**Six-rotor camera drone with mobile-network (LTE) control**

**Who needs it and why**
- An integrator fits out one relief organisation's base. Its crews search flooded and cut-off ground beyond the reach of a hand-held radio.
- The integrator adds its own SIM cards and one piece of sensing equipment.
- Volume: 60 a year.

**Flight**
- Payload 0.5 kg, besides the camera.
- Hover for 0.28 h with payload, with 20% of the charge left, on no more than 600 W. The base's chargers serve 22.2 V packs.
- Full thrust at least 1.8 times take-off weight.
- Mass without payload: 5 kg.

**Size**
- Within a 1.45 m circle, propellers in any position; no taller than 420 mm.

**Camera**
- Sees from straight down to the horizon, and turns without end at 80°/s or more.
- Holds the horizon level while the aircraft leans up to 25°.
- Stays 100 mm clear of the ground in every pose.

**Payload interface**
- The equipment has four M3 screws on a 95 x 50 mm rectangle, and needs 200 mm of free height below them.

**Use and environment**
- Light rain, up to 40 °C.
- Survives a 3 g landing taken by two legs.
- No cables outside to snag.
- Battery changed without tools; SIM cards changed without opening the body.
- The rotors can be stopped by hand on the aircraft and by a second radio link, whatever the autopilot does.

**Maker**
- A small aircraft builder with machining, sheet-metal, printing, plastics and electronics work, and suppliers for composites, castings, mouldings, springs, textiles, optics and finishing.

## Design

**What has to be lifted**

Mass drives everything, so I tally it first. In grams: motors and propellers 1,210, arm tubes 620, mounts 240, legs 320, plates, clamps and screws 770, shells 400, speed controllers 130, other electronics 260, camera 310, battery and tray 1,390. That is 5.65 kg, and the leads add about 0.17 kg. So I expect 5.8 kg against the 5 kg asked, and 6.3 kg with payload. I size the aircraft for 6.4 kg.

Hover then takes 6.4 × 9.81 / 6 = 10.5 N a rotor. For gusts, 1.8 times the weight is 19 N a rotor. A landing at 3 g on two legs puts 6.4 × 9.81 × 3 / 2 = 94 N on each.

**Propellers inside a 1.45 m circle**

The rotors sit in a flat hexagon at 490 mm radius with 457 mm (18 inch) propellers. That makes 1,437 mm across and leaves 33 mm between neighbouring tips. At hover I expect 0.232 N m at about 3,160 rpm, or 77 W at each shaft. Six take 461 W. At 83% for motor and controller, plus 16 W for electronics, that is 571 W.

With 406 mm (16 inch) propellers the arms could be 40 mm shorter, and their free length beyond the clamp over a third stiffer. But they need 518 W at the shafts, which makes 518 / 0.83 + 16 = 640 W and leaves 0.278 h of hover, so I take the larger ones. If the slower motors manage only 80%, the draw is 461 / 0.80 + 16 = 592 W. That is close to the limit, so one rotor must first be measured on a stand.

The motor is a frameless outrunner kit of 320 rpm/V. It turns 320 × 22.2 = 7,100 rpm unloaded and gives about 0.03 N m per ampere: 0.33 N m at 11 A continuous, and 0.43 N m at the controller's 14.5 A limit. The peak corresponds to 19.5 N of thrust at 4,300 rpm. I make the aluminium base and bell myself, so that the base has slots that let air in and rain out, and the phase wires drop straight into the arm. Two 4 x 11 x 4 ball bearings carry the shaft. Thrust passes through an E-clip and shim into the lower one.

**Arms, and what joins them to the hub**

Nothing in the brief asks for folding, so the arms are fixed and need no hinge. Each is a 35 mm carbon tube with a 1.5 mm wall, 390 mm long. Three quarters of its plies lie lengthwise, which makes it at least as stiff as aluminium; the rest lie round it and bear the clamps. At a 3 g landing the foot, at 511 mm radius, bends the tube at the clamp's outer end with 94 × 401 = 38 N m, which gives 30 MPa. Strength is not the question here; stiffness is.

Aluminium tube is the real alternative. At equal sections it would weigh 172 g an arm against 100 g, or 430 g more on six. Hover power grows with mass to the power of 1.5, so it would be 1.10 × 461 / 0.83 + 16 = 627 W, which is too much. The carbon is pinned and clamped to aluminium parts in rain, though, and bare it would corrode them. So its inmost and outmost plies are glass cloth, and its drilled holes and sawn ends are sealed with resin.

Each root lies in two clamp halves with saddles 40 mm apart, between two 1.5 mm plates 43 mm apart. The landing puts 94 × 406 / 40 = 950 N on the inner saddle and 1,050 N on the outer. Two M3 bolts stand at each saddle, with about 1,300 N of preload apiece at 0.8 N m. The clamps are sawn from an extrusion, so both halves share one section. The plates are laser-cut 6061-T6. Laminate would be lighter here too, but the lower plate spreads the heat of six speed controllers, and both plates take pressed-in threads.

**Legs that stay out of the picture**

The legs hang from four of the arms at 430 mm radius, splayed 15°. Legs from the body would be shorter in their load path, but a 25 mm tube 130 mm from the lens hides 11° of the view. Out here each hides about 3°. The leg tube has a 0.6 mm wall and sees about 25 MPa at its socket in the 3 g landing. The junction is printed in PA12, because its two bores cross 15° off square and only 240 a year are needed.

**A camera that can look down and all round**

The camera hangs below the belly ahead of the middle, and the battery goes on top. The aircraft flies ball first, so that the payload can't hide the view ahead. That takes a half turn in the autopilot's settings, with the rotors numbered to suit. With the pack underneath, its 74 x 176 mm would take the camera's and the payload's place, and crews would change it lying down.

An outside fork would be simpler than what I choose, but it leaves its motors and wires in the rain. I put the yoke inside a 78 mm ball on a slim neck. The price is a slot for the neck, covered by two strip brushes.

The neck is 62 mm long. At 25° of lean the belly's far edge, 220 mm off, has to lie 220 × tan 25° = 103 mm above the lens, and it lies 104 mm above. A neck of 12 mm would leave 54 mm and end the view astern at about 14°. The legs, 278 mm long, make up for most of the depth.

- **Pan:** 0.06 N m rated. Some 0.2 kg at 30 mm radius, brought to 90°/s in 0.05 s, needs 0.006 N m. A slip ring makes the turn endless.
- **Tilt:** 0.03 N m rated, from 90° down to 30° up. I estimate 0.003 N m of brush drag. A brass counterweight brings the centre of mass to about 0.4 mm from the axis, which leaves 0.156 × 9.81 × 0.0004 = 0.0006 N m.
- **Roll:** 0.03 N m rated, 30° each way, turning only the small camera.

All three are direct drives with encoders.

**Body, air and wiring**

At 60 a year the shells are vacuum-formed ASA, trimmed on a router; moulds for injection would be large for so few. A 40 mm fan draws air in at the tail, past the controllers and out at both sides. The boards are lacquered before they go in, with their sockets and the barometer masked. Phase wires run inside the arms and camera leads inside the neck. The battery bus carries 6 × 14.5 = 87 A, so plug and socket are a 120 A anti-spark pair. Without the controllers' limit these propellers could draw about 175 A from a full pack, so each controller is set to 14.5 A before its first run. An arming switch and a relay on the backup radio each cut the rotor supply on the distribution board, past the flight controller. Each has its own power switch there, and the two lie in series, so one that fails closed leaves the other stop working.

The payload hangs on four posts from the lower plate, through the belly, so the shell carries nothing.

**Building and opening it**

The lower plate is filled first: payload posts, distribution board, controllers, fan. Then come the lower clamps, finished arms, upper clamps and the deck with its battery tray. One set of bolts from above closes the frame. Hung electronics, pan unit, hull, belly, ball, legs and propellers follow.

In service the canopy comes off by four thumb screws, and the pack by two straps and a plug. A snap-in oval cover uncovers the SIM holders. The screws of belly and gimbal are reached from above, so both come down together and bare the boards.

**Against the brief**

- Circle 1.45 m: met, 2 × 490 + 457 = 1,437 mm. Height 420 mm: met, 409 mm over the thumb screws.
- Mass 5 kg: missed, about 5.8 kg. The buyer must be asked, as most of what carbon saves goes into longer arms, larger propellers and taller legs, and the hub has still to be stiffened.
- Hover power 600 W: not shown yet. I estimate 571 W, and thinner air at 40 °C adds some 20 W, so the rotor on the stand has to settle it.
- Hover 0.28 h: likely but unproven, 0.8 × 222 Wh / 571 W = 0.31 h, or 0.30 h at 40 °C. A timed hover with payload must follow.
- Thrust 1.8 times weight: open, as 6 × 19.5 / 63 = 1.86 is only 3% over and rests on an estimated thrust, to be measured on the same stand.
- Payload 0.5 kg on 95 x 50 mm: met, with 0.5 × 9.81 × 3 / 4 = 3.7 N on each M3 post at 3 g. Free height 200 mm: met, 258 mm.
- Camera range: missed astern behind a deep payload, and each leg hides about 3° of the horizon, so the pilot must turn the aircraft a little to see past it. Whether that will do is still to be asked of the buyer. Endless pan and 80°/s: met, with 90°/s.
- Level horizon at 25° of lean: met straight ahead and, without a deep payload, straight astern. The axes reach 30°, and the belly leaves the line of sight free up to about 36° ahead and 25° astern. Arms and turning propellers still cross the view to either side, and 11 mm of spare height won't lower the ball clear of them, so this question goes to the buyer too.
- Camera ground clearance 100 mm: met, 110 mm at the worst tilt.
- Landing at 3 g: the tubes pass, with 30 MPa in carbon good for hundreds and 25 MPa in 7075-T6 that yields near 500. The printed junctions and the clamps' squeeze on the carbon have still to be worked out, then drop-tested.
- Rain and 40 °C: to be tested. The hull's air holes are open, and water on a bare board could stop rotors in flight, so the boards are lacquered. Their sockets stay bare, so they must be packed with silicone grease once plugged, and the air holes need baffles; the model has neither. How warm controllers, motors and pack get at 40 °C must be calculated first.
- No outside cables, battery without tools, SIM access: met.
- Control over LTE: modem, computer and two antennas are in the model, but the link is untested and needs a trial in flight.
- Two stops past the autopilot: the radio stop is met within the backup radio's range, the hand stop missed. Farther out only LTE is left, and the buyer must say what should stop the rotors there. The button on the hull is reached under the propeller discs, so with the rotors turning the radio stop is the one to use. The button must go low on a leg, far below the blades. How its leads run up inside the leg and through junction, mount and arm without weakening them has still to be worked out. The model doesn't have this yet, and the aircraft can't be released without it.

Four more weak spots follow from my choices. I estimate the frame's first modes at 52 to 57 Hz, and hover speed is about 53 Hz, so propellers must be balanced and the first frame tap-tested. The arm tube, held rigidly, has 85 N/mm under some 0.28 kg and would swing near 88 Hz, so most of the give is in the hub. Its clamps and plates must be stiffened until the tap test shows modes and hover speed well apart. By what shape and thickness has still to be worked out; the model has no stiffer hub yet, and the aircraft can't be released without one. On its long neck the ball may swing on the dampers. How far must be calculated before the first flights show it, as the payload's 8 mm below leave it under 1 mm. With the lens straight down, pan and roll fall in line and one correction is lost; how the gimbal controller steers through that pose must be settled before release. And the payload sits behind the ball: deeper than about 93 mm it hides the horizon astern, and at 25° of lean it does so from about 37 mm. Deeper than about 50 mm, it may reach no more than 8 mm past its screws toward the ball. The buyer must say whether the payload may hide the view astern, and whether it can keep to those 8 mm.

design.py (build123d, millimetres) builds the pieces and their assembly, and ends with product, the parts list, where each made piece names the folder of its shop programs. Its other words: bodies: what moves as one, the first standing still; joins: how the copies of a body hold; joints: a tree, each at 0 in the pose drawn; cables: drawn only; order: each copy with the way it comes from, and how far; show: about six seconds of the product at work; bends: pressed aside as the other moves; in_place: wound, tied or threaded where it sits; carries: the load of its use; yearly: how many are made in a year; spec: the ratings, loads, sizes and flows of such a product; drives: what moves each axis; tools: tool points with their payload; balances: it walks, flies, swims or balances. Part 1 of 3:

FILE: design.py
"""LTE camera hexacopter: six outrunners on tubular arms, a three-axis camera ball, four legs."""
import math
from functools import cache

from build123d import *


# ---------------------------------------------------------------- layout
# Heights count from the plane of the arms, radii from the middle of the hub.
MOTOR_R = 490
ARM_ANGLES = (0, 60, 120, 180, 240, 300)
LEG_ANGLES = (60, 120, 240, 300)
BAY_ANGLE = 30  # from an arm to the middle of the bay beside it
M2, M3 = 2, 3
CLEAR = {M2: 2.3, M3: 3.4}
TAP_DRILL = {M2: 1.6, M3: 2.5}
LEAD_IN = 0.3
BOND = 0.1  # play on the diameter of a bonded seat
SEAT_FIT = 0.01  # a bearing's outer ring is this tight in its seat
SHEET, BEND_R = 1.5, 1.5
CLINCH_HOLE, CLINCH_POST = 4.2, 6  # self-clinching M3 nuts and standoffs
WASHER, LOCK_NUT = (7, 3.2, 0.5), (M3, 5.5, 4)  # ISO 7089 and ISO 10511

# ---------------------------------------------------------------- arms and legs
# An arm is a plain carbon tube.
ARM_D, ARM_FROM, ARM_TO, TUBE_WALL = 35, 60, 450, 1.5
CLAMP_L, CLAMP_W, CLAMP_H, CLAMP_GAP, CLAMP_BOLT_X = 50, 48, 21.5, 0.8, 20.5
SADDLE_W, SADDLE_WALL, CROWN_W, CLAMP_WAIST, CLAMP_WINDOW, CLAMP_CORNER, CLAMP_FILLET = 10, 2, 7, 38, 34, 3.5, 1
CLAMP_R = ARM_FROM + CLAMP_L / 2
CLAMP_AT = (ARM_FROM + SADDLE_W / 2, ARM_FROM + CLAMP_L - SADDLE_W / 2)
DOWEL_D, DOWEL_L, DOWEL_HOLE = 3, 6, 3.1
GROMMET_D, GROMMET_BORE, GROMMET_L, NOTCH_D = 37.5, 34.3, 16, 37.5
GROMMET_SIDE, GROMMET_END = 111, 168  # where they start on the side arms and on the others

MOUNT_D, MOUNT_BORE, SPIGOT_L, SPIGOT_LEAD = ARM_D, 29.4, 22, 0.8
COLLAR_X, COLLAR_L, NOSE_X = ARM_TO - MOTOR_R, 10, 4  # from the motor's axis
MOUNT_BORE_END, TONGUE_T, SEAT_D, CLIP_ROOM = -24.5, 4, 45.2, 9
MOUNT_PIN_X = (-56, -46)
WIRE_X, WIRE_HOLE, WIRE_SLEEVE = -15.5, 9, (8.9, 8, 11)
WIRE_PLUG_D, WIRE_PLUG_T, WIRE_PLUG_HOLE, PHASE_Z = 33.5, 8, 7, 5
CAP_WALL, CAP_SEAM, CAP_BOSS_D, CAP_SEAT, CAP_BORE = 1.5, 0.2, 6.6, 3, 4.2
CAP_SCREW_X = (-7.5, 13)

LEG_R, LEG_SPLAY, LEG_D, LEG_FROM, LEG_L = 430, 15, 25, 24, 278
SLEEVE_D, SLEEVE_L, SLEEVE_PLAY = 40, 39.6, 0.3
CHEEK_D, SLEEVE_CHEEKS, SOCKET_CHEEKS = 9, 44, 30  # seats of the washers, and the widths across them
JUNCTION_BOLT_X = [MOTOR_R + x - LEG_R for x in MOUNT_PIN_X]
SOCKET_D, SOCKET_TO, SOCKET_PLAY = 29.8, 54, 0.2
LEG_WALL, LEG_BOLT_AT = 0.6, 40
FOOT_D, FOOT_SHANK = 26, 12.5
FOOT_PLUG, FOOT_CORE_D, FOOT_DRAFT = 12, 16, 0.4
ARM_Z = (LEG_FROM + LEG_L + FOOT_SHANK) * math.cos(math.radians(LEG_SPLAY)) + FOOT_D / 2

# ---------------------------------------------------------------- rotor drive, heights from the motor's underside
MOTOR_D, BASE_H, BASE_WALL, BASE_FLOOR = 45, 15, 1.2, 4
MOTOR_PCD = 25  # four M3, the usual base of this class of motor
BASE_VENT = (18, 6, 90)  # radius, width and arc of the two slots that let air in and rain out
STEM_D, STEM_FOOT_D, STEM_TOP, STEM_BORE = 14, 16, 33, 9.5
SHAFT_D, BEARING_D, BEARING_W, BEARING_RING = 4, 11, 4, 6  # ball bearing 694
BEARING_Z, BEARING_SEAT = (0, STEM_TOP - BEARING_W), BEARING_D - SEAT_FIT  # the lower one is flush, so the E-clip slides on under the base
STATOR_D, STATOR_H, STATOR_Z, SLOTS, COIL_H = 40, 14, 18, 18, 2.5
AIR_GAP, POLES = 0.3, 24
RING_Z, RING_H, RING_BORE = 16, 20, 43
BELL_Z = RING_Z + RING_H
BELL_SPIGOT, BELL_RIM, BELL_TOP, BELL_TOP_D = 3, 1, 6.5, 34  # from the flux ring's top
BELL_BORE, BELL_CEILING, BELL_CEILING_D = 40.4, 3.5, 31
HUB_D, HUB_TOP, GRUB_Z, GRUB_L = 18, 11.5, 9, 6
BELL_FIT = 0.02  # the shaft is this tight in the bell; the grub screw is its second lock
VENTS, BELL_VENT = 6, (12.5, 5, 24)
PROP_Z = BELL_Z + HUB_TOP
SHAFT_FROM, SHAFT_TO, FLAT_DEPTH, FLAT_L = -3, 52, 0.4, 4
SHIM_T, CLIP_T, GROOVE_D, GROOVE_W = 0.5, 0.6, 3.2, 0.7  # E-clip DIN 6799 3.2
CLIP_Z = BEARING_Z[0] - SHIM_T - CLIP_T
SPACER_BORE, SPACER_L = 4.1, BELL_Z + BELL_CEILING - STEM_TOP
PROP_HUB_D, PROP_HUB_T, PROP_PITCH = 22, 5, 155
PROP_SCREWS = ((0, -6), (0, 6))  # the usual seat: 4 mm pilot, two M3 at 12 mm
BLADE = ((8, 13, 4.2), (20, 18, 4), (40, 29, 3.6), (66, 41, 3.5), (95, 46, 3.2), (129, 42, 2.7), (169, 34, 2.1), (203, 25, 1.6),
         (221, 17, 1.2), (228.5, 8, 0.8))  # radius, chord, thickness

# ---------------------------------------------------------------- centre frame
PLATE_R, PLATE_HALF_W, TONGUE_W, TONGUE_END, PLATE_CORNER, WINDOW_CORNER = 122, 110, 78, 174, 8, 5
LOWER_Z, DECK_Z = -CLAMP_H - SHEET, CLAMP_H + SHEET
HANG_Z = -CLAMP_H - CLINCH_POST  # ends of the standoffs under the lower plate
ARM_WINDOW, BAY_WINDOW, END_WINDOW = (CLAMP_R, 26, 30), (96, 34, 22), (132, 28, 48)  # radius, then two sides
LOWER_WINDOWS = ((0, 141, 28, 34), (0, -141, 46, 34), (36, 0, 30, 30), (-36, 0, 30, 30))  # middle, then two sides
DECK_WINDOW_D, LOOM_WINDOW, LOOM_WINDOW_X = 66, (14, 24), 46
DROP_AT, DROP_WINDOW_D, DROP_HOLE_D = (0, 12), 22, 10  # where leads drop into the belly
STANDOFF_D, HEADROOM, POST_THREAD, POST_DRILL = 6, 59, 8, 11
STANDOFF_AT = [(x, y) for x in (30, -30) for y in (164, -164)]
COIL_INSERT, COIL_DRILL = (3.65, M3, 6), 3.2  # wire thread insert DIN 8140 M3
PAYLOAD_Y, PAYLOAD_PITCH, PAYLOAD_HOLE, PAYLOAD_PROUD = 50, (95, 50), 7, 0.5
PAYLOAD_POST_AT = [(sx * PAYLOAD_PITCH[0] / 2, PAYLOAD_Y + sy * PAYLOAD_PITCH[1] / 2) for sx in (-1, 1) for sy in (-1, 1)]
CANOPY_POST_AT = [(x, y) for x in (-43, 43) for y in (-70, 70)]
BELLY_POST_AT = [(x, y) for x in (-32, 32) for y in (-125, 125)] + [(74, 23.5), (-74, 23.5)]
HULL_POST_AT = [(x, y) for x in (-100, 100) for y in (-36, 36)] + [(0, 166), (0, -166)]
ACCESS_D = 8

# ---------------------------------------------------------------- shells
# A profile lists corners (distance from the body's spine, height, corner radius) from the middle out to the rim.
SPINE, SHELL_WALL = 70, 1.3
HULL_Z = HANG_Z - SHELL_WALL
GASKET_T, GASKET_SQUEEZE, GASKET_R = 3, 1, (112, 117)
BELLY_Z, BELLY_RIM_Z = -58, HULL_Z - GASKET_T + GASKET_SQUEEZE
CANOPY_Z, SEAM_LAP = DECK_Z + HEADROOM + SHELL_WALL, 2
BELLY_PROFILE = ((0, BELLY_Z, 0), (80, BELLY_Z, 4), (112, -48, 18), (117, BELLY_RIM_Z, 0))
HULL_PROFILE = ((0, HULL_Z, 0), (118.5, HULL_Z, 3.5), (120.2, SEAM_LAP, 0))
CANOPY_PROFILE = ((0, CANOPY_Z, 0), (69, CANOPY_Z, 48), (121, 24, 64), (122.5, -SEAM_LAP, 0))
HULL_OPENING_R = 89
OVAL_Y, OVAL_L, OVAL_W, OVAL_T = -94, 70, 36, 1
OVAL_PLAY, OVAL_LAP, RIM_T, RIM_H, CLIP_SLIT, BARB, BARB_W, NAIL_TAB = 0.3, 3, 1.2, 5, (30, 0.5), 0.5, 8, (4, 10)
HATCH = (OVAL_L - 2 * OVAL_LAP, OVAL_W - 2 * OVAL_LAP)
AIR_HOLE, AIR_PITCH, AIR_ROWS, INTAKE_COLUMNS, OUTLET_COLUMNS, OUTLET_Y = 7, 9, (-7.5, -16.5), 9, 5, -29
BELLY_POST_D, BELLY_POST_L = 10, LOWER_Z - BELLY_Z - SHELL_WALL
INSERT_D, INSERT_L, INSERT_HOLE_L = 4, 6, 8
SWITCH_Y, SWITCH_Z, SWITCH_D, SWITCH_HOLE, SWITCH_L = 33, -12, 8, 8.2, 9
SWITCH_BEZEL_D, SWITCH_SEAL_T = 12, 1.5
SHELL_WASHER, WASHER_SQUEEZE = (7, M3, 1.5), 0.2  # rubber seals the hole and takes up the scatter of the formed wall

# ---------------------------------------------------------------- camera ball: x is the tilt axis, y the lens
BALL_Y, BALL_Z, BALL_R, BALL_WALL = -38, -152, 39, 1.6  # so low that the belly leaves the view free at 25 degrees of lean
PAN_POSE, TILT_POSE = 20, -20
TILT_RANGE, ROLL_RANGE, ROLL_STOP = (-90, 30), (-30, 30), 35
SNOUT = ((26, 28.5), (21, 39))  # radius and distance of its root and its end
SNOUT_BORE, SNOUT_WALL, BULKHEAD_T, LENS_HOLE = 30, 1.3, 2, 17
DRAIN_D, DRAIN_Y = 2.5, (-6, 36.3)  # the lowest places with the lens level and straight down
BRUSH_W, BRUSH_T, BRUSH_OVERRUN = 16, 0.8, 14  # width, thickness, degrees past each end of the tilt
BRUSH_BACK, BRUSH_TAPE, BRISTLE_D = 4, 0.2, 0.1  # width of the back, thickness of the tape under it, and the filament
BRISTLE_L = BRUSH_W - BRUSH_BACK
HOOD_L, HOOD_D, HOOD_TIP_D, HOOD_FACE_D, HOOD_EDGE = 13, 39, 35, 31.5, 3
HOOD_GROOVE_AT, HOOD_GROOVE_W, HOOD_GROOVE_D = 3.5, 3, 33.5
HOOD_SPIGOT, HOOD_BORE, GLASS_D, GLASS_T, GLASS_PLAY = 7, 24, 28, 2, 0.3
HOOD_RECESS_D, HOOD_RECESS = 30, (1.5, 9)
HOOD_PLAY, HOOD_RING, GLAND_D, GLAND_W, GLAND_AT = 0.4, (26, 2), 26.5, 3, -5  # greased O-ring squeezed 12%
BALL_BOSS_AT, BALL_BOSS_D, BALL_SEAT, BALL_BORE = ((-21, -22), (21, -22)), 7.6, 4, 4.6
BALL_PILOT_D, BALL_PILOT_L, BALL_SCREW_HOLE, BALL_CORE_D, BALL_CORE_L = 4.4, 1.2, 2.5, 1.7, 8
OPENING_D, NECK_D, NECK_SLOT = 40, 15.8, 17.3  # the pan motor can sink into the opening without touching
NECK_FLANGE_D, NECK_FLANGE_Z, NECK_SEAT_Z, NECK_BORE, NECK_PILOT, NECK_SCREW_X = 28, 93, 45.2, 6, 1.5, 6
NECK_SLEEVE, YOKE_WIRE_HOLE = (5.9, 5.4, 67), 8
SINK_D, SINK_DEPTH = 4.4, 2.3  # counterbores DIN 974-1 for M2 cap screws
YOKE_R, YOKE_T, YOKE_W, YOKE_X, YOKE_TOP, YOKE_CROWN, YOKE_END = 36.2, 3, 12, 32.5, 35.5, 4, -13
YOKE_IDLE_X, TILT_BEARING_D, TILT_SEAT_DEPTH, TILT_SEAT_BORE = -26, 9, 5.5, 7.5  # ball bearing 684
TILT_SEAT = TILT_BEARING_D - SEAT_FIT
PAN_MOTOR, SMALL_MOTOR = (35, 14, 8), (28, 12, 6)  # diameter, length and bore
GIMBAL_PCD, GIMBAL_THREAD, GIMBAL_CASE, PAN_BORE = 20, 4.5, 5, PAN_MOTOR[2]
CRADLE_X, CRADLE_BACK, CRADLE_FRONT, CRADLE_H = 17.5, -21.5, 25.5, 25  # outside sizes
CRADLE_WALL, CRADLE_TAB_T, CRADLE_CORNER = 2, 3, 1.6
CRADLE_TAB_X, CRADLE_TAB_H, CRADLE_TAPER, CRADLE_SCREW_X, CRADLE_ACCESS = 9, 8, 8, 12, 5
LUG_FROM, LUG_TO, LUG_PLAY = 4, 21, 0.2
WEIGHT_T, WEIGHT_W, WEIGHT_FROM, WEIGHT_TOP, WEIGHT_TIP = 2, 27, -22, 16.6, 2
PIVOT_POST, PIVOT_L = 10, 6  # the tilt motor locates the cradle; the pivot floats 0.5 either way
CAMERA_D, CAMERA_L, LENS_D, LENS_L = 26, 13, 15, 41
CRADLE_INSIDE, ROLL_MOTOR_Y = CRADLE_X - CRADLE_WALL, CRADLE_BACK + CRADLE_WALL
CAMERA_Y = ROLL_MOTOR_Y + SMALL_MOTOR[1]
DAMPER_GAP, DAMPER_D, DAMPER_NECK, DAMPER_HEAD = 10, 12, 6, 9
GIMBAL_PLATE, GIMBAL_WINDOW, DAMPER_R, FLOAT_ARM_W, FLOAT_HUB_D = 78, 36, 32, 14, 36
GIMBAL_EARS = ((74, -23.5, 20), (16, -77, 12))  # x and y from the hub and width, in pairs beside the arms
FLOAT_Z = HANG_Z - 2 * SHEET - DAMPER_GAP
NECK_TOP = FLOAT_Z - PAN_MOTOR[1] - BALL_Z
SLIP_RING_D, SLIP_RING_H, SLIP_STUB = 15.5, 18, 8

# ---------------------------------------------------------------- electrics
BOARD_R, BOARD_T, BOARD_Z = 52, 1.6, LOWER_Z + CLINCH_POST
BOARD_AT, BOARD_HOLE = [(x, y) for x in (-22.5, 22.5) for y in (-22.5, 22.5)], 3.2
BATTERY_PADS, BATTERY_PAD_HOLE = ((-45, 7), (-42, 17)), 4.4  # plus, minus
ESC_SOCKET_R, SIGNAL_SOCKET = (31, 36), (46, -7)  # in each bay: the two pins of an XT30, and the throttle socket
LOOM_SOCKET, COMPUTER_SOCKET, GIMBAL_SOCKET, FAN_SOCKET, STOP_SOCKETS = (22, 0), (14, 12), (1, -4), (-11, 27), ((31, 4), (31, -4))
ESC, ESC_R = (46, 24, 8), 95
ESC_PHASE_R, ESC_POWER_R, ESC_SOCKET_H = 82, (104, 99), 5
BATTERY, PAD_T, STRAP_W, STRAP_T, STRAP_Y = (74, 176, 46), 4, 20, 1.2, (-45, 45)
TRAY_T, TRAY_L, TRAY_LIP = 1, 180, 14
TRAY_Z, TRAY_AT = DECK_Z + CLINCH_POST - TRAY_T, [(x, y) for x in (-30, 30) for y in (-76, -27, 27, 76)]
TRAY_WINDOW, TRAY_WINDOW_Y, PAD_INSET = (44, 48), (-58, 0, 58), 4
INLET_AT, INLET, INLET_PINS, INLET_SCREWS, INLET_FLANGE, INLET_H, PLUG_H = (-49, 12.5), (21, 10), 11, 20, 3, 11, 20
LEAD_BLOCK_AT, LEAD_BLOCK, LEAD_X = (-45, -81.5, 36), (20, 13, 16), -51  # where the leads leave the pack
PILOT_Y, PILOT, PILOT_PLATE, PILOT_WINDOW = 128, (46, 36, 14), (50, 62), (28, 20)
PILOT_DAMPERS = [(x, y) for x in (-18, 18) for y in (-24, 24)]
BRACKET_Y, BRACKET_W, BRACKET_H, BRACKET_FOOT, BRACKET_TOP, BRACKET_WINDOW = -116, 48, 20, 18, 44, 22
BRACKET_SCREWS, GNSS_D, GNSS_H, GNSS_Y = ((-18, 12), (18, 12)), 40, 11, -23
RECEIVER, RECEIVER_X = (36, 20, 8), CLAMP_R
ANTENNA, ANTENNA_AT = (14, 70, 0.4), ((-60, 72), (60, 72))
FAN, FAN_T, FAN_BORE, FAN_SCREW_AT, FAN_CORE = 40, 10, 38, ((-16, -16), (16, 16)), 2.3  # the usual 40 mm fan, holes on a 32 mm square
DUCT_Y, DUCT_W, DUCT_WALL, DUCT_MOUTH_Z, DUCT_BOSS, DUCT_SLEEVE = 168, 84, 1, -3, (6.5, 7), (8.6, 6.4)
DUCT_PROFILE = ((0, -CLAMP_H, 0), (116.9, -CLAMP_H, 0), (118.2, SEAM_LAP, 0), (115, 20.5, 0))
GAP_PAD, GAP_PAD_T = (20, 24), 5
# Units under the lower plate: middle, board, housing, screw holes.
COMPUTER = ((0, 58), (85, 56), (68, 52, 12), [(x, y) for x in (-38.5, 38.5) for y in (-24, 24)])
MODEM = ((0, -101), (50, 32), (32, 30, 6), [(-21, 0), (21, 0)])  # its SIM holders face the oval cover
GIMBAL_BOARD = ((58, -62), (26, 40), (24, 24, 6), [(0, -16), (0, 16)])
RADAR = ((0, 138), (48, 24), (32, 24, 20), [(-20, 0), (20, 0)])  # looks through the belly, 44 degrees clear of the camera
HUNG_UNITS = (COMPUTER, MODEM, GIMBAL_BOARD, RADAR)
UNIT_POST_AT = [(at[0] + x, at[1] + y) for at, _, _, holes in HUNG_UNITS for x, y in holes]
GIMBAL_POST_AT = [(side * x, y) for x, y, _ in GIMBAL_EARS for side in (-1, 1)]

UP = (Align.CENTER, Align.CENTER, Align.MIN)
DOWN = (Align.CENTER, Align.CENTER, Align.MAX)


def polar(radius, angle, across=0):
    a = math.radians(angle)
    return radius * math.cos(a) - across * math.sin(a), radius * math.sin(a) + across * math.cos(a)


def bolt_circle(diameter, start=45, count=4):
    return [polar(diameter / 2, start + 360 / count * k) for k in range(count)]


def drill_point(diameter):
    return diameter / 2 / math.tan(math.radians(59))


CLAMP_BOLTS = [(side * CLAMP_BOLT_X, r - CLAMP_R) for r in CLAMP_AT for side in (-1, 1)]
CLAMP_BOLT_AT = [polar(CLAMP_R + along, a, across) for a in ARM_ANGLES for across, along in CLAMP_BOLTS]
CLAMP_DOWEL = (0, CLAMP_AT[0] - CLAMP_R)


def turned(*corners):
    """A solid of revolution about z from its half section (radius, height)."""
    with BuildPart() as part:
        with BuildSketch(Plane.XZ):
            Polygon(*corners, align=None)
        revolve(axis=Axis.Z)
    return part.part


def ring(outside, bore, length):
    with BuildPart() as part:
        Cylinder(outside / 2, length, align=UP)
        Hole(bore / 2)
    return part.part


# ================================================================ shells
def inside_of(profile):
    """The profile of a shell's inner face."""
    side = 1 if profile[-1][1] > profile[0][1] else -1
    points = [Vector(r, z) for r, z, _ in profile]
    normals = [Vector(a.Y - b.Y, b.X - a.X).normalized() * side for a, b in zip(points, points[1:])]
    shifts = [normals[0], *((m + n) / (1 + m.dot(n)) for m, n in zip(normals, normals[1:])), Vector(1 / normals[-1].X, 0)]
    return tuple((r + s.X * SHELL_WALL, z + s.Y * SHELL_WALL, max(corner - SHELL_WALL, 0)) for (r, z, corner), s in zip(profile, shifts))


@cache
def oblong(profile):
    """The solid body with straight sides and half-round ends that has this profile all round."""
    with BuildPart() as half:
        with BuildSketch(Plane.XZ.offset(-SPINE)) as section:
            Polygon(*[(r, z) for r, z, _ in profile], (0, profile[-1][1]), align=None)
            for r, z, corner in profile:
                if corner:
                    fillet(section.vertices().sort_by_distance((r, z, 0))[0], corner)
        revolve(section.sketch, Axis((0, SPINE, 0), (0, 0, 1)), 180)
        extrude(section.sketch, 2 * SPINE, dir=(0, -1, 0))
        add(half.part.rotate(Axis.Z, 180))
    return half.part


def arm_notches(way):
    """Six round notches for the arms, open upward (way 1) or downward (way -1)."""
    with BuildPart() as notches:
        with BuildSketch(*[Plane.YZ.rotated((0, 0, a)).offset(CLAMP_AT[1]) for a in ARM_ANGLES]):
            Circle(NOTCH_D / 2)
            with Locations((0, way * NOTCH_D / 2)):
                Rectangle(NOTCH_D, NOTCH_D)
        extrude(amount=PLATE_R)
    return notches.part


def hull_plane(y, z, angle):
    """The hull's outer face at that height, seen in that direction from a point of the spine."""
    (r0, z0, _), (r1, z1, _) = HULL_PROFILE[1:]
    lean = (r1 - r0) / (z1 - z0)
    out_x, out_y = polar(r0 + lean * (z - z0), angle)
    return Plane((out_x, y + out_y, z), x_dir=(*polar(1, angle + 90), 0), z_dir=(*polar(1, angle), -lean))


def switch_plane():
    return hull_plane(SWITCH_Y, SWITCH_Z, 0)


def air_hole_planes():
    """Cooling air comes in at the tail and leaves at both sides, ahead of the side arms."""
    step = math.degrees(AIR_PITCH / HULL_PROFILE[1][0])
    intake = [hull_plane(SPINE, z, 90 + step * (k - (INTAKE_COLUMNS - 1) / 2)) for z in AIR_ROWS for k in range(INTAKE_COLUMNS)]
    return intake + [hull_plane(OUTLET_Y - AIR_PITCH * k, z, angle) for angle in (0, 180) for z in AIR_ROWS for k in range(OUTLET_COLUMNS)]


def make_canopy():
    with BuildPart() as canopy:
        add(oblong(CANOPY_PROFILE))
        add(oblong(inside_of(CANOPY_PROFILE)), mode=Mode.SUBTRACT)
        add(arm_notches(-1), mode=Mode.SUBTRACT)
        with Locations(*CANOPY_POST_AT):
            Hole(CLEAR[M3] / 2)
    return canopy.part


def make_hull():
    with BuildPart() as hull:
        add(oblong(HULL_PROFILE))
        add(oblong(inside_of(HULL_PROFILE)), mode=Mode.SUBTRACT)
        add(arm_notches(1), mode=Mode.SUBTRACT)
        with BuildSketch(Plane.XY.offset(HULL_Z)):
            SlotCenterToCenter(2 * SPINE, 2 * HULL_OPENING_R, rotation=90)
            with Locations(*HULL_POST_AT):
                Circle(CLEAR[M3] / 2)
        extrude(amount=SHELL_WALL, mode=Mode.SUBTRACT)
        with Locations(switch_plane()):
            Cylinder(SWITCH_HOLE / 2, 4 * SHELL_WALL, mode=Mode.SUBTRACT)
        with Locations(*air_hole_planes()):
            Cylinder(AIR_HOLE / 2, 4 * SHELL_WALL, mode=Mode.SUBTRACT)
    return hull.part


FAN_PLANE = Plane.XZ.offset(-DUCT_Y)


def make_fan_duct():
    """Leads the air from the hull's intake to the fan. Its two sleeves stand on the tail's standoffs, between the plates."""
    ahead, floor = (Align.CENTER, Align.MIN, Align.MIN), DUCT_WALL - CLAMP_H
    with BuildPart() as room:
        add(oblong(tuple((max(r - DUCT_WALL, 0), z, 0) for r, z, _ in DUCT_PROFILE)))
        with Locations((0, DUCT_Y, -CLAMP_H)):
            Box(DUCT_W, FAN, DUCT_MOUTH_Z + CLAMP_H, align=ahead)
        with Locations((0, DUCT_Y + DUCT_WALL, floor)):
            Box(DUCT_W - 2 * DUCT_WALL, FAN, DUCT_PROFILE[-1][1] - DUCT_WALL - floor, align=ahead, mode=Mode.INTERSECT)
    with BuildPart() as duct:
        add(oblong(DUCT_PROFILE))
        with Locations((0, DUCT_Y, -CLAMP_H)):
            Box(DUCT_W, FAN, 2 * CLAMP_H, align=ahead, mode=Mode.INTERSECT)
        add(room.part, mode=Mode.SUBTRACT)
        with Locations(*[(x, y, -CLAMP_H) for x, y in STANDOFF_AT if y > 0]):
            Cylinder(DUCT_SLEEVE[0] / 2, 2 * CLAMP_H - LEAD_IN, align=UP)
            Hole(DUCT_SLEEVE[1] / 2)
        with Locations(FAN_PLANE):
            Cylinder(FAN_BORE / 2, DUCT_WALL, align=DOWN, mode=Mode.SUBTRACT)
            with Locations(*FAN_SCREW_AT):
                Cylinder(DUCT_BOSS[0] / 2, DUCT_BOSS[1], align=DOWN)
                Hole(FAN_CORE / 2, DUCT_BOSS[1])
    return duct.part


def make_belly():
    with BuildPart() as belly:
        add(oblong(BELLY_PROFILE))
        add(oblong(inside_of(BELLY_PROFILE)), mode=Mode.SUBTRACT)
        with BuildSketch(Plane.XY.offset(BELLY_Z)):
            with Locations((0, BALL_Y)):
                Circle(OPENING_D / 2)
            with Locations((0, OVAL_Y)):
                SlotOverall(*HATCH)
            with Locations(*PAYLOAD_POST_AT):
                Circle(PAYLOAD_HOLE / 2)
        extrude(amount=SHELL_WALL, mode=Mode.SUBTRACT)
    return belly.part


def make_oval_cover():
    """The hatch under the modem. The rim's straight sides are slit free and spring, each with a barb that lets go at about 7 N; a fingernail lifts it by its tab."""
    length, side = HATCH[0] - 2 * OVAL_PLAY, HATCH[1] / 2 - OVAL_PLAY
    with BuildPart() as cover:
        with BuildSketch():
            SlotOverall(length, 2 * side)
            SlotOverall(length - 2 * RIM_T, 2 * (side - RIM_T), mode=Mode.SUBTRACT)
        extrude(amount=RIM_H)
        Box(CLIP_SLIT[0], OVAL_W, CLIP_SLIT[1], align=UP, mode=Mode.SUBTRACT)
        with BuildSketch(Plane.YZ):
            Polygon((side, SHELL_WALL - OVAL_PLAY), (side + OVAL_PLAY + BARB, SHELL_WALL + BARB), (side, RIM_H), align=None)
            mirror(about=Plane.YZ)
        extrude(amount=BARB_W / 2, both=True)
        with BuildSketch():
            SlotOverall(OVAL_L, OVAL_W)
            with Locations((OVAL_L / 2 - OVAL_T, 0)):
                RectangleRounded(*NAIL_TAB, OVAL_T)
        extrude(amount=-OVAL_T)
    return cover.part


def make_shell_gasket():
    with BuildPart() as gasket:
        with BuildSketch():
            SlotCenterToCenter(2 * SPINE, 2 * GASKET_R[1], rotation=90)
            SlotCenterToCenter(2 * SPINE, 2 * GASKET_R[0], rotation=90, mode=Mode.SUBTRACT)
        extrude(amount=GASKET_T)
    return gasket.part


def make_belly_post():
    with BuildPart() as post:
        Cylinder(BELLY_POST_D / 2, BELLY_POST_L, align=UP)
        chamfer(post.edges().sort_by(Axis.Z)[-1], LEAD_IN)
        with Locations((0, 0, BELLY_POST_L)):
            Hole(INSERT_D / 2, INSERT_HOLE_L)
    return post.part


def make_arm_grommet():
    with BuildPart() as grommet:
        with BuildSketch(Plane.YZ):
            Circle(GROMMET_D / 2)
            Circle(GROMMET_BORE / 2, mode=Mode.SUBTRACT)
        extrude(amount=GROMMET_L)
    return grommet.part


# ================================================================ centre frame
def plate_sketch():
    """What both centre plates share: outline, side windows, and the holes for clamps and standoffs."""
    with BuildSketch() as plate:
        Circle(PLATE_R)
        RegularPolygon(PLATE_HALF_W, len(ARM_ANGLES), major_radius=False, rotation=BAY_ANGLE, mode=Mode.INTERSECT)
        Rectangle(TONGUE_W, 2 * TONGUE_END)
        fillet(plate.vertices(), PLATE_CORNER)
        with Locations(*STANDOFF_AT, *CLAMP_BOLT_AT):
            Circle(CLEAR[M3] / 2, mode=Mode.SUBTRACT)
        with PolarLocations(ARM_WINDOW[0], 2):
            RectangleRounded(*ARM_WINDOW[1:], WINDOW_CORNER, mode=Mode.SUBTRACT)
    return plate.sketch


def make_lower_plate():
    with BuildPart() as plate:
        with BuildSketch():
            add(plate_sketch())
            for x, y, *sides in LOWER_WINDOWS:
                with Locations((x, y)):
                    RectangleRounded(*sides, WINDOW_CORNER, mode=Mode.SUBTRACT)
            with Locations(DROP_AT, (0, BALL_Y)):
                Circle(DROP_WINDOW_D / 2, mode=Mode.SUBTRACT)
            with Locations(*BOARD_AT, *HULL_POST_AT, *UNIT_POST_AT):
                Circle(CLINCH_HOLE / 2, mode=Mode.SUBTRACT)
            with Locations(*BELLY_POST_AT, *GIMBAL_POST_AT, *PAYLOAD_POST_AT):
                Circle(CLEAR[M3] / 2, mode=Mode.SUBTRACT)
        extrude(amount=SHEET)
    return plate.part


INLET_SCREW_AT = [(INLET_AT[0], INLET_AT[1] + side * INLET_SCREWS / 2) for side in (-1, 1)]
BRACKET_SCREW_AT = [(x, BRACKET_Y + y) for x, y in BRACKET_SCREWS]


def make_upper_plate():
    with BuildPart() as plate:
        with BuildSketch():
            add(plate_sketch())
            Circle(DECK_WINDOW_D / 2, mode=Mode.SUBTRACT)
            with PolarLocations(BAY_WINDOW[0], len(ARM_ANGLES), BAY_ANGLE):
                RectangleRounded(*BAY_WINDOW[1:], WINDOW_CORNER, mode=Mode.SUBTRACT)
            with PolarLocations(END_WINDOW[0], 2, 90):
                RectangleRounded(*END_WINDOW[1:], WINDOW_CORNER, mode=Mode.SUBTRACT)
            with Locations((LOOM_WINDOW_X, 0)):
                RectangleRounded(*LOOM_WINDOW, WINDOW_CORNER, mode=Mode.SUBTRACT)
            with Locations(INLET_AT):
                RectangleRounded(INLET[0] + 2 * LEAD_IN, INLET[1] + 2 * LEAD_IN, SHEET, mode=Mode.SUBTRACT)
            with Locations(*CANOPY_POST_AT, *TRAY_AT, *INLET_SCREW_AT):
                Circle(CLEAR[M3] / 2, mode=Mode.SUBTRACT)
            with Locations(*BRACKET_SCREW_AT):
                Circle(CLINCH_HOLE / 2, mode=Mode.SUBTRACT)
            with Locations(*[(x, PILOT_Y + y) for x, y in PILOT_DAMPERS]):
                Circle(DAMPER_NECK / 2, mode=Mode.SUBTRACT)
            with Locations(*BELLY_POST_AT, *GIMBAL_POST_AT):  # the driver reaches the screws of belly and gimbal through these
                Circle(ACCESS_D / 2, mode=Mode.SUBTRACT)
        extrude(amount=SHEET)
    return plate.part


def clamp_sketch(stock=0):
    """The extruded section of both clamp halves: a half ring between two bars, and a rib on its crown."""
    rising = (Align.CENTER, Align.MIN)
    with BuildSketch() as section:
        Rectangle(CLAMP_W, CLAMP_H, align=rising)
        Rectangle(ARM_D, CLAMP_H, align=rising, mode=Mode.SUBTRACT)
        Circle(ARM_D / 2 + SADDLE_WALL)
        Rectangle(CROWN_W, CLAMP_H, align=rising)
        fillet([v for v in section.vertices() if SADDLE_WALL < v.Y < CLAMP_H - CLAMP_FILLET], CLAMP_FILLET)
        with Locations((0, CLAMP_GAP / 2 - stock)):
            Rectangle(CLAMP_W, SADDLE_WALL, align=rising)
            Rectangle(CLAMP_W, 2 * CLAMP_H, align=rising, mode=Mode.INTERSECT)
        Circle(ARM_D / 2 - stock, mode=Mode.SUBTRACT)
    return section.sketch


def clamp_half():
    """Two saddles joined by two webs, which turn the arm's moment into pull and push along the plates."""
    span = CLAMP_L - 2 * SADDLE_W
    with BuildPart() as half:
        extrude(clamp_sketch(), CLAMP_L / 2, both=True)
        with BuildSketch(Plane.XZ):
            RectangleRounded(CLAMP_WINDOW, span, CLAMP_CORNER)
            with GridLocations(CLAMP_WAIST + CLAMP_W, 0, 2, 1):
                RectangleRounded(CLAMP_W, span, CLAMP_CORNER)
            with Locations(CLAMP_DOWEL):
                Circle(DOWEL_HOLE / 2)
        extrude(amount=-CLAMP_H, mode=Mode.SUBTRACT)
    return half.part


def make_lower_clamp():
    """Screwed to the lower plate; the clamp bolts come down into the other end of the same holes."""
    with BuildPart() as clamp:
        add(clamp_half())
        with Locations(Plane.XZ.offset(-CLAMP_GAP / 2), -Plane.XZ.offset(-CLAMP_H)):
            with Locations(*CLAMP_BOLTS):
                CounterBoreHole(TAP_DRILL[M3] / 2, M3 / 2, POST_THREAD, POST_DRILL)
    return clamp.part


def make_upper_clamp():
    """Four bolts through the upper plate, at 0.8 N m, draw it onto the tube; the halves stay apart, so the tube takes the bolts' whole pull."""
    with BuildPart() as clamp:
        add(clamp_half())
        with Locations(Plane.XZ):
            with Locations(*CLAMP_BOLTS):
                Hole(CLEAR[M3] / 2)
    return clamp.part


def tapped_post(length):
    with BuildPart() as post:
        Cylinder(STANDOFF_D / 2, length, align=UP)
        chamfer(post.edges().filter_by(GeomType.CIRCLE), LEAD_IN)
        with Locations(Pos(0, 0, length), Rot(180, 0, 0)):
            CounterBoreHole(TAP_DRILL[M3] / 2, M3 / 2, POST_THREAD, POST_DRILL)
    return post.part


def make_standoff():
    return tapped_post(2 * CLAMP_H)


CANOPY_POST_L = HEADROOM - SHELL_WASHER[2] + WASHER_SQUEEZE


def make_canopy_post():
    """Its top takes a steel thread insert, since the canopy comes off at every change of battery."""
    with BuildPart() as post:
        add(tapped_post(CANOPY_POST_L))
        with Locations((0, 0, CANOPY_POST_L)):
            CounterBoreHole(COIL_DRILL / 2, COIL_INSERT[0] / 2, POST_THREAD, POST_DRILL)
    return post.part


def make_payload_post():
    """Reaches from the lower plate through the belly, so that a load hangs on the frame and not on the shell."""
    return tapped_post(LOWER_Z - BELLY_Z + PAYLOAD_PROUD)


def bent_section(corners, thickness):
    """The edge view of a bent strip, from the corners of its middle line; bends have one thickness of inner radius."""
    with BuildSketch() as section:
        with BuildLine():
            FilletPolyline(*corners, radius=1.5 * thickness)
        trace(line_width=thickness)
    return section.sketch


def make_battery_tray():
    """Its posts are clinched in flush and screwed from under the upper plate, so nothing hard stands under the cells."""
    end, mid = (TRAY_L + TRAY_T) / 2, TRAY_T / 2
    with BuildPart() as tray:
        extrude(Plane.YZ * bent_section([(-end, TRAY_LIP), (-end, mid), (end, mid), (end, TRAY_LIP)], TRAY_T), BATTERY[0] / 2, both=True)
        with BuildSketch():
            with Locations(*[(0, y) for y in TRAY_WINDOW_Y]):
                RectangleRounded(*TRAY_WINDOW, WINDOW_CORNER)
            with Locations(*TRAY_AT):
                Circle(CLINCH_HOLE / 2)
        extrude(amount=TRAY_T, mode=Mode.SUBTRACT)
    return tray.part


def make_battery_pad():
    with BuildPart() as pad:
        with BuildSketch():
            RectangleRounded(BATTERY[0], BATTERY[1] - PAD_INSET, WINDOW_CORNER)
            with Locations(*[(0, y) for y in TRAY_WINDOW_Y]):
                RectangleRounded(*TRAY_WINDOW, WINDOW_CORNER, mode=Mode.SUBTRACT)
        extrude(amount=PAD_T)
    return pad.part


def make_gnss_bracket():
    low, high = TRAY_T / 2, BRACKET_H - TRAY_T / 2
    with BuildPart() as bracket:
        extrude(Plane.YZ * bent_section([(-BRACKET_TOP, high), (0, high), (0, low), (BRACKET_FOOT, low)], TRAY_T), BRACKET_W / 2, both=True)
        with Locations(*BRACKET_SCREWS):
            Hole(CLEAR[M3] / 2)
        with Locations((0, GNSS_Y)):
            Hole(BRACKET_WINDOW / 2)
    return bracket.part


def make_controller_plate():
    with BuildPart() as plate:
        with BuildSketch():
            RectangleRounded(*PILOT_PLATE, WINDOW_CORNER)
            RectangleRounded(*PILOT_WINDOW, WINDOW_CORNER, mode=Mode.SUBTRACT)
            with Locations(*PILOT_DAMPERS):
                Circle(DAMPER_NECK / 2, mode=Mode.SUBTRACT)
        extrude(amount=SHEET)
    return plate.part


# ================================================================ arms and legs
def make_arm_tube():
    with BuildPart() as tube:
        with BuildSketch(Plane.YZ):
            Circle(ARM_D / 2)
            Circle(ARM_D / 2 - TUBE_WALL, mode=Mode.SUBTRACT)
        extrude(amount=ARM_TO - ARM_FROM)
        with Locations((CLAMP_AT[0] - ARM_FROM, 0)):  # the dowels here keep the motor upright
            Hole(DOWEL_HOLE / 2)
        with Locations(*[Pos(MOTOR_R + x - ARM_FROM, 0) * Rot(90, 0, 0) for x in MOUNT_PIN_X]):
            Hole(DOWEL_HOLE / 2)
    return tube.part


def make_wire_plug():
    """Closes the arm's root and holds the three phases off the tube's sawn edge."""
    with BuildPart() as plug:
        with BuildSketch():
            Circle(WIRE_PLUG_D / 2)
            with Locations((0, PHASE_Z)):
                Circle(WIRE_PLUG_HOLE / 2, mode=Mode.SUBTRACT)
        extrude(amount=WIRE_PLUG_T)
    return plug.part


def capsule(radius, start):
    """A bar along x from start, with a ball nose under the motor."""
    with BuildPart() as bar:
        with BuildSketch():
            with BuildLine():
                Polyline((NOSE_X + radius, 0), (start, 0), (start, radius), (NOSE_X, radius))
                CenterArc((NOSE_X, 0), radius, 0, 90)
            make_face()
        revolve(axis=Axis.X)
    return bar.part


SPIGOT_D, SPIGOT_X, CAP_X = ARM_D - 2 * TUBE_WALL - 2 * BOND, COLLAR_X - SPIGOT_L, COLLAR_X + COLLAR_L


def make_motor_mount():
    with BuildPart() as mount:
        add(capsule(MOUNT_D / 2, COLLAR_X))
        with BuildSketch(Plane.YZ.offset(SPIGOT_X)):
            Circle(SPIGOT_D / 2)
        extrude(amount=SPIGOT_L)
        chamfer(mount.edges().sort_by(Axis.X)[0], SPIGOT_LEAD)
        with BuildSketch(Plane.YZ.offset(SPIGOT_X)):
            Circle(MOUNT_BORE / 2)
        extrude(amount=MOUNT_BORE_END - SPIGOT_X, mode=Mode.SUBTRACT)
        with Locations((0, 0, TONGUE_T)):  # the motor's seat
            Cylinder(SEAT_D / 2, MOUNT_D, align=UP, mode=Mode.SUBTRACT)
        with Locations((CAP_X, 0, 0)):  # room for the cap; it opens the bore for the wires
            Box(2 * SEAT_D, SEAT_D, MOUNT_D, align=(Align.MIN, Align.CENTER, Align.MAX), mode=Mode.SUBTRACT)
        with Locations(*bolt_circle(MOTOR_PCD)):
            Hole(CLEAR[M3] / 2)
        with Locations((WIRE_X, 0)):
            Hole(WIRE_HOLE / 2)
        with Locations(*[(x, 0) for x in CAP_SCREW_X]):
            Hole(M2 / 2)
        Hole(CLIP_ROOM / 2)
        with Locations(*[Pos(x, 0) * Rot(90, 0, 0) for x in MOUNT_PIN_X]):
            Hole(DOWEL_HOLE / 2)
    return mount.part


def make_cap():
    outside = capsule(MOUNT_D / 2, CAP_X + CAP_SEAM)
    with BuildPart() as room:
        add(capsule(MOUNT_D / 2 - CAP_WALL, CAP_X))
        with Locations(*[(x, 0) for x in CAP_SCREW_X]):
            Hole(CAP_BOSS_D / 2)
    with BuildPart() as cap:
        add(outside)
        add(room.part, mode=Mode.SUBTRACT)
        split(bisect_by=Plane.XY, keep=Keep.BOTTOM)
        with Locations(*[(x, 0, -CAP_SEAT) for x in CAP_SCREW_X]):
            Hole(CLEAR[M2] / 2)
            Cylinder(CAP_BORE / 2, MOUNT_D, align=DOWN, mode=Mode.SUBTRACT)
    return cap.part


LEG_PLANE = Plane((0, 0, 0), x_dir=(0, 1, 0), z_dir=(math.sin(math.radians(LEG_SPLAY)), 0, -math.cos(math.radians(LEG_SPLAY))))
JUNCTION_BOLTS = [Pos(x, 0, 0) * Rot(90, 0, 0) for x in JUNCTION_BOLT_X]
LEG_BOLT = Location(LEG_PLANE) * Pos(0, 0, LEG_BOLT_AT) * Rot(0, -90, 0)


def make_leg_junction():
    """A closed sleeve with the leg's socket. Two bolts pin it through tube and mount; unbolted, it slides off over the bare mount."""
    with BuildPart() as junction:
        with BuildSketch(Plane.YZ):
            Circle(SLEEVE_D / 2)
        extrude(amount=SLEEVE_L / 2, both=True)
        chamfer(junction.edges().filter_by(GeomType.CIRCLE), SPIGOT_LEAD)
        with Locations(LEG_PLANE):
            add(turned((0, 0), (SOCKET_D / 2, 0), (SOCKET_D / 2, SOCKET_TO - 2), (SOCKET_D / 2 - 0.5, SOCKET_TO), (0, SOCKET_TO)))
        with BuildSketch(Plane.XZ):
            SlotCenterPoint((sum(JUNCTION_BOLT_X) / 2, 0), (JUNCTION_BOLT_X[1], 0), CHEEK_D)
        extrude(amount=SLEEVE_CHEEKS / 2, both=True)
        with Locations(LEG_BOLT):
            Cylinder(CHEEK_D / 2, SOCKET_CHEEKS)
        bore, end = (ARM_D + SLEEVE_PLAY) / 2, SLEEVE_L / 2
        with Locations(Plane.YZ):
            add(turned((0, -end), (bore + LEAD_IN, -end), (bore, LEAD_IN - end), (bore, end - LEAD_IN), (bore + LEAD_IN, end),
                       (bore + LEAD_IN, SLEEVE_L), (0, SLEEVE_L)), mode=Mode.SUBTRACT)
        bore = (LEG_D + SOCKET_PLAY) / 2
        with Locations(LEG_PLANE):
            add(turned((0, LEG_FROM), (bore, LEG_FROM), (bore, SOCKET_TO - LEAD_IN), (bore + LEAD_IN, SOCKET_TO), (0, SOCKET_TO)), mode=Mode.SUBTRACT)
        with Locations(*JUNCTION_BOLTS, LEG_BOLT):
            Hole(DOWEL_HOLE / 2)
    return junction.part


def make_leg():
    with BuildPart() as leg:
        Cylinder(LEG_D / 2, LEG_L, align=UP)
        Hole(LEG_D / 2 - LEG_WALL)
        with Locations(Pos(0, 0, LEG_BOLT_AT - LEG_FROM) * Rot(0, 90, 0)):
            Hole(DOWEL_HOLE / 2)
    return leg.part


def make_foot():
    plug, core = LEG_D / 2 - LEG_WALL - BOND / 2, FOOT_CORE_D / 2
    with BuildPart() as foot:
        with BuildSketch(Plane.XZ):
            with BuildLine():
                Polyline((core - FOOT_DRAFT, FOOT_SHANK), (core, -FOOT_PLUG), (plug - SPIGOT_LEAD, -FOOT_PLUG), (plug, SPIGOT_LEAD - FOOT_PLUG),
                         (plug, 0), (FOOT_D / 2, 0), (FOOT_D / 2, FOOT_SHANK))
                sole = CenterArc((0, FOOT_SHANK), FOOT_D / 2, 0, 90)
                hollow = CenterArc((0, FOOT_SHANK), core - FOOT_DRAFT, 0, 90)
                Line(sole @ 1, hollow @ 1)
            make_face()
        revolve(axis=Axis.Z)
    return foot.part


# ================================================================ rotor drive
def vent_sketch(radius, width, arc):
    with BuildSketch() as vent:
        SlotArc(Edge.make_circle(radius, start_angle=-arc / 2, end_angle=arc / 2), width)
    return vent.sketch


def make_motor_base():
    seat, way, c = BEARING_SEAT / 2, STEM_BORE / 2, LEAD_IN
    lower, upper = BEARING_Z[0] + BEARING_W, BEARING_Z[1]
    with BuildPart() as base:
        with BuildSketch(Plane.XZ):
            Polygon((seat + c, 0), (MOTOR_D / 2 - SPIGOT_LEAD, 0), (MOTOR_D / 2, SPIGOT_LEAD), (MOTOR_D / 2, BASE_H - c), (MOTOR_D / 2 - c, BASE_H),
                    (MOTOR_D / 2 - BASE_WALL, BASE_H), (MOTOR_D / 2 - BASE_WALL, BASE_FLOOR), (STEM_FOOT_D / 2, BASE_FLOOR), (STEM_FOOT_D / 2, STATOR_Z),
                    (STEM_D / 2, STATOR_Z), (STEM_D / 2, STEM_TOP - c), (STEM_D / 2 - c, STEM_TOP), (seat + c, STEM_TOP), (seat, STEM_TOP - c),
                    (seat, upper), (way, upper), (way, lower), (seat, lower), (seat, c), align=None)
        revolve(axis=Axis.Z)
        with Locations(*bolt_circle(MOTOR_PCD)):
            Hole(M3 / 2)
        with Locations((WIRE_X, 0)):
            Hole(WIRE_HOLE / 2)
        vent = vent_sketch(*BASE_VENT)
        with BuildSketch():
            with PolarLocations(0, 2, 90):
                add(vent)
        extrude(amount=BASE_FLOOR, mode=Mode.SUBTRACT)
    return base.part


def make_bell():
    spigot, bore, c = (RING_BORE - BOND / 2) / 2, (SHAFT_D - BELL_FIT) / 2, LEAD_IN
    with BuildPart() as bell:
        with BuildSketch(Plane.XZ):
            Polygon((BELL_BORE / 2, -BELL_SPIGOT), (spigot - c, -BELL_SPIGOT), (spigot, c - BELL_SPIGOT), (spigot, 0), (MOTOR_D / 2, 0), (MOTOR_D / 2, BELL_RIM),
                    (BELL_TOP_D / 2, BELL_TOP), (HUB_D / 2, BELL_TOP), (HUB_D / 2, HUB_TOP - c), (HUB_D / 2 - c, HUB_TOP), (bore + c, HUB_TOP),
                    (bore, HUB_TOP - c), (bore, BELL_CEILING), (BELL_CEILING_D / 2, BELL_CEILING), (BELL_BORE / 2, 0), align=None)
        revolve(axis=Axis.Z)
        vent = vent_sketch(*BELL_VENT)
        with BuildSketch():
            with PolarLocations(0, VENTS):
                add(vent)
        extrude(amount=BELL_TOP, mode=Mode.SUBTRACT)
        with Locations(*PROP_SCREWS):
            Hole(M3 / 2)
        with Locations(Pos(0, 0, GRUB_Z) * Rot(0, 90, 0)):
            Cylinder(M3 / 2, HUB_D, align=UP, mode=Mode.SUBTRACT)
    return bell.part


def make_flux_ring():
    with BuildPart() as flux_ring:
        Cylinder(MOTOR_D / 2, RING_H, align=UP)
        Hole(RING_BORE / 2)
        chamfer(flux_ring.edges().group_by(Axis.Z)[-1].sort_by(SortBy.RADIUS)[0], LEAD_IN)
    return flux_ring.part


def make_rotor_shaft():
    with BuildPart() as shaft:
        with Locations((0, 0, SHAFT_FROM)):
            Cylinder(SHAFT_D / 2, SHAFT_TO - SHAFT_FROM, align=UP)
        chamfer(shaft.edges().filter_by(GeomType.CIRCLE), LEAD_IN)
        with Locations((0, 0, CLIP_Z)):
            add(ring(2 * SHAFT_D, GROOVE_D, GROOVE_W), mode=Mode.SUBTRACT)
        with Locations((SHAFT_D / 2, 0, BELL_Z + GRUB_Z)):  # the grub screw's flat
            Box(2 * FLAT_DEPTH, SHAFT_D, FLAT_L, mode=Mode.SUBTRACT)
    return shaft.part


def make_bell_spacer():
    return ring(BEARING_RING, SPACER_BORE, SPACER_L)


def make_propeller_washer():
    with BuildPart() as washer:
        Cylinder(PROP_HUB_D / 2, SHEET, align=UP)
        with Locations(*PROP_SCREWS):
            Hole(CLEAR[M3] / 2)
    return washer.part


# ================================================================ camera gimbal
def make_gimbal_plate():
    """Screwed on from above like the belly, so that both come down together and uncover the boards."""
    with BuildPart() as plate:
        with BuildSketch():
            RectangleRounded(GIMBAL_PLATE, GIMBAL_PLATE, FLOAT_ARM_W)
            for x, y, width in GIMBAL_EARS:
                with Locations((0, y - BALL_Y)):
                    SlotCenterToCenter(2 * x, width)
            Circle(GIMBAL_WINDOW / 2, mode=Mode.SUBTRACT)
            with Locations(*[(x, y - BALL_Y) for x, y in GIMBAL_POST_AT]):
                Circle(CLINCH_HOLE / 2, mode=Mode.SUBTRACT)
            with PolarLocations(DAMPER_R, 4):
                Circle(DAMPER_NECK / 2, mode=Mode.SUBTRACT)
        extrude(amount=SHEET)
    return plate.part

def make_floating_plate():
    with BuildPart() as plate:
        with BuildSketch() as cross:
            Circle(FLOAT_HUB_D / 2)
            for angle in (0, 90):
                SlotCenterToCenter(2 * DAMPER_R, FLOAT_ARM_W, rotation=angle)
            fillet([v for v in cross.vertices() if math.hypot(v.X, v.Y) < DAMPER_R], BEND_R)
            Circle(PAN_BORE / 2 + 1, mode=Mode.SUBTRACT)
            with Locations(*bolt_circle(GIMBAL_PCD)):
                Circle(CLEAR[M2] / 2, mode=Mode.SUBTRACT)
            with PolarLocations(DAMPER_R, 4):
                Circle(DAMPER_NECK / 2, mode=Mode.SUBTRACT)
        extrude(amount=SHEET)
    return plate.part


NECK_SCREW_AT = ((-NECK_SCREW_X, 0), (NECK_SCREW_X, 0))
PAIR_AT = bolt_circle(GIMBAL_PCD, 90, 2)  # two of a gimbal motor's four holes


def make_neck():
    """Joins the pan motor to the yoke; heights from the ball's centre. The counterbores run out along pilot and stem; the yoke's screws sit deep, close over the ball."""
    pilot, top, c = (PAN_BORE - BOND / 2) / 2, NECK_TOP + NECK_PILOT, LEAD_IN
    with BuildPart() as neck:
        with BuildSketch(Plane.XZ):
            Polygon((NECK_BORE / 2, YOKE_TOP), (NECK_D / 2, YOKE_TOP), (NECK_D / 2, NECK_FLANGE_Z), (NECK_FLANGE_D / 2, NECK_FLANGE_Z),
                    (NECK_FLANGE_D / 2, NECK_TOP), (pilot, NECK_TOP), (pilot, top - c), (pilot - c, top), (NECK_BORE / 2, top), align=None)
        revolve(axis=Axis.Z)
        with Locations(*[Pos(x, y, NECK_TOP) for x, y in NECK_SCREW_AT]):
            CounterBoreHole(CLEAR[M2] / 2, SINK_D / 2, NECK_TOP - NECK_SEAT_Z)
        with Locations(*[Pos(x, y, NECK_FLANGE_Z) * Rot(180, 0, 0) for x, y in PAIR_AT]):
            CounterBoreHole(CLEAR[M2] / 2, SINK_D / 2, SINK_DEPTH)
    return neck.part


YOKE_DRIVE_X = CRADLE_X + SMALL_MOTOR[1]


def yoke_sketch():
    with BuildSketch() as gap:
        Circle(YOKE_R - YOKE_T)
        with Locations((YOKE_IDLE_X, YOKE_TOP - YOKE_CROWN)):
            Rectangle(YOKE_DRIVE_X - YOKE_IDLE_X, 2 * YOKE_R, align=(Align.MIN, Align.MAX), mode=Mode.INTERSECT)
    with BuildSketch() as arch:
        Circle(YOKE_R)
        with Locations((0, YOKE_END)):
            Rectangle(2 * YOKE_X, YOKE_TOP - YOKE_END, align=(Align.CENTER, Align.MIN), mode=Mode.INTERSECT)
        add(gap.sketch, mode=Mode.SUBTRACT)
    return arch.sketch


def make_yoke():
    """An arch inside the ball: the tilt motor on one prong, a ball bearing in the other."""
    with BuildPart() as yoke:
        extrude(Plane.XZ * yoke_sketch(), YOKE_W / 2, both=True)
        Hole(YOKE_WIRE_HOLE / 2)
        with Locations(*NECK_SCREW_AT):
            Hole(M2 / 2)
        with BuildSketch(Plane.YZ):
            with Locations(*PAIR_AT):
                Circle(CLEAR[M2] / 2)
        extrude(amount=YOKE_R, mode=Mode.SUBTRACT)
        with Locations(Plane.YZ.offset(-YOKE_X)):
            Cylinder(TILT_SEAT_BORE / 2, YOKE_X, align=UP, mode=Mode.SUBTRACT)
            Cylinder(TILT_SEAT / 2, TILT_SEAT_DEPTH, align=UP, mode=Mode.SUBTRACT)
            Cone(TILT_SEAT / 2 + LEAD_IN, TILT_SEAT / 2, LEAD_IN, align=UP, mode=Mode.SUBTRACT)
    return yoke.part


def cradle_side():
    """The corners (y, z) of the cradle's side, anticlockwise."""
    half = [(CRADLE_BACK, CRADLE_H / 2), (CRADLE_TAPER, CRADLE_H / 2), (CRADLE_FRONT, CRADLE_TAB_H / 2)]
    return [(y, -z) for y, z in half] + half[::-1]


def make_cradle():
    """A frame in one piece, its sides true to each other: roll motor on its back, tilt motor and pivot on its sides, the ball on its two tabs."""
    forward = (Align.CENTER, Align.MIN)
    with BuildPart() as cradle:
        with BuildSketch(Plane.YZ):
            Polygon(*cradle_side(), align=None)
        extrude(amount=CRADLE_X, both=True)
        with BuildSketch():
            with Locations((0, ROLL_MOTOR_Y)):
                RectangleRounded(2 * CRADLE_INSIDE, CRADLE_FRONT - CRADLE_TAB_T - ROLL_MOTOR_Y, CRADLE_CORNER, align=forward)
            Rectangle(2 * CRADLE_TAB_X, BALL_R, align=forward)
        extrude(amount=CRADLE_H, both=True, mode=Mode.SUBTRACT)
        with BuildSketch(Plane.XZ, Plane.YZ):
            with Locations(*bolt_circle(GIMBAL_PCD)):
                Circle(CLEAR[M2] / 2)
        extrude(amount=BALL_R, mode=Mode.SUBTRACT)
        with BuildSketch(Plane.YZ):
            Circle(CLINCH_HOLE / 2)
            with Locations(*bolt_circle(GIMBAL_PCD)):  # the driver reaches the tilt motor's screws through these
                Circle(CRADLE_ACCESS / 2)
        extrude(amount=-BALL_R, mode=Mode.SUBTRACT)
        with BuildSketch(Plane.XZ):
            with Locations((-CRADLE_SCREW_X, 0), (CRADLE_SCREW_X, 0)):
                Circle(M2 / 2)
        extrude(amount=-BALL_R, mode=Mode.SUBTRACT)
    return cradle.part


def make_roll_lug():
    """Rides the lens barrel under the camera's upper screw; its flanks meet the cradle's sides just past each end of the roll."""
    half_w = polar(CRADLE_INSIDE, ROLL_STOP, CRADLE_H / 2)[0]
    with BuildPart() as lug:
        with BuildSketch():
            with Locations((0, LUG_FROM)):
                Rectangle(2 * half_w, LUG_TO - LUG_FROM, align=(Align.CENTER, Align.MIN))
            Circle(LENS_D / 2 + LUG_PLAY, mode=Mode.SUBTRACT)
            with Locations(PAIR_AT[0]):
                Circle(CLEAR[M2] / 2, mode=Mode.SUBTRACT)
        extrude(amount=SHEET)
    return lug.part


def make_counterweight():
    """A brass angle behind and over the roll motor, which brings the ball's centre of mass onto the tilt axis."""
    back, top = CRADLE_BACK - WEIGHT_T / 2, WEIGHT_TOP - WEIGHT_T / 2
    with BuildPart() as weight:
        extrude(Plane.YZ * bent_section([(back, WEIGHT_FROM), (back, top), (WEIGHT_TIP, top)], WEIGHT_T), WEIGHT_W / 2, both=True)
        with Locations(Plane.XZ):
            with Locations(*bolt_circle(GIMBAL_PCD)):
                Hole(CLEAR[M2] / 2)
    return weight.part


LENS_PLANE = Plane((0, 0, 0), x_dir=(1, 0, 0), z_dir=(0, 1, 0))
BALL_SCREW_PLACES = [Pos(x, 0, z) * Location(LENS_PLANE) for x, z in BALL_BOSS_AT]


def neck_slot():
    """The room that the neck sweeps in the ball over the whole tilt."""
    first, last = 90 - TILT_RANGE[1], 90 - TILT_RANGE[0]
    with BuildPart() as slot:
        with BuildSketch(Plane.YZ):
            Polygon((0, 0), *[polar(2 * BALL_R, a) for a in (first, (first + last) / 2, last)], align=None)
        extrude(amount=NECK_SLOT / 2, both=True)
        for angle in (first, last):
            Cylinder(NECK_SLOT / 2, 2 * BALL_R, rotation=(angle - 90, 0, 0), align=UP)
    return slot.part


def half_ball(way):
    """The hollow half sphere toward the lens (way 1) or away from it (way -1), with its two screw bosses."""
    with BuildPart() as room:
        Sphere(BALL_R - BALL_WALL, rotation=(0, 90, 0))
        with Locations(*BALL_SCREW_PLACES):
            Hole(BALL_BOSS_D / 2)
    with BuildPart() as half:
        Sphere(BALL_R, rotation=(0, 90, 0))
        add(room.part, mode=Mode.SUBTRACT)
        split(bisect_by=LENS_PLANE, keep=Keep.TOP if way > 0 else Keep.BOTTOM)
    return half.part
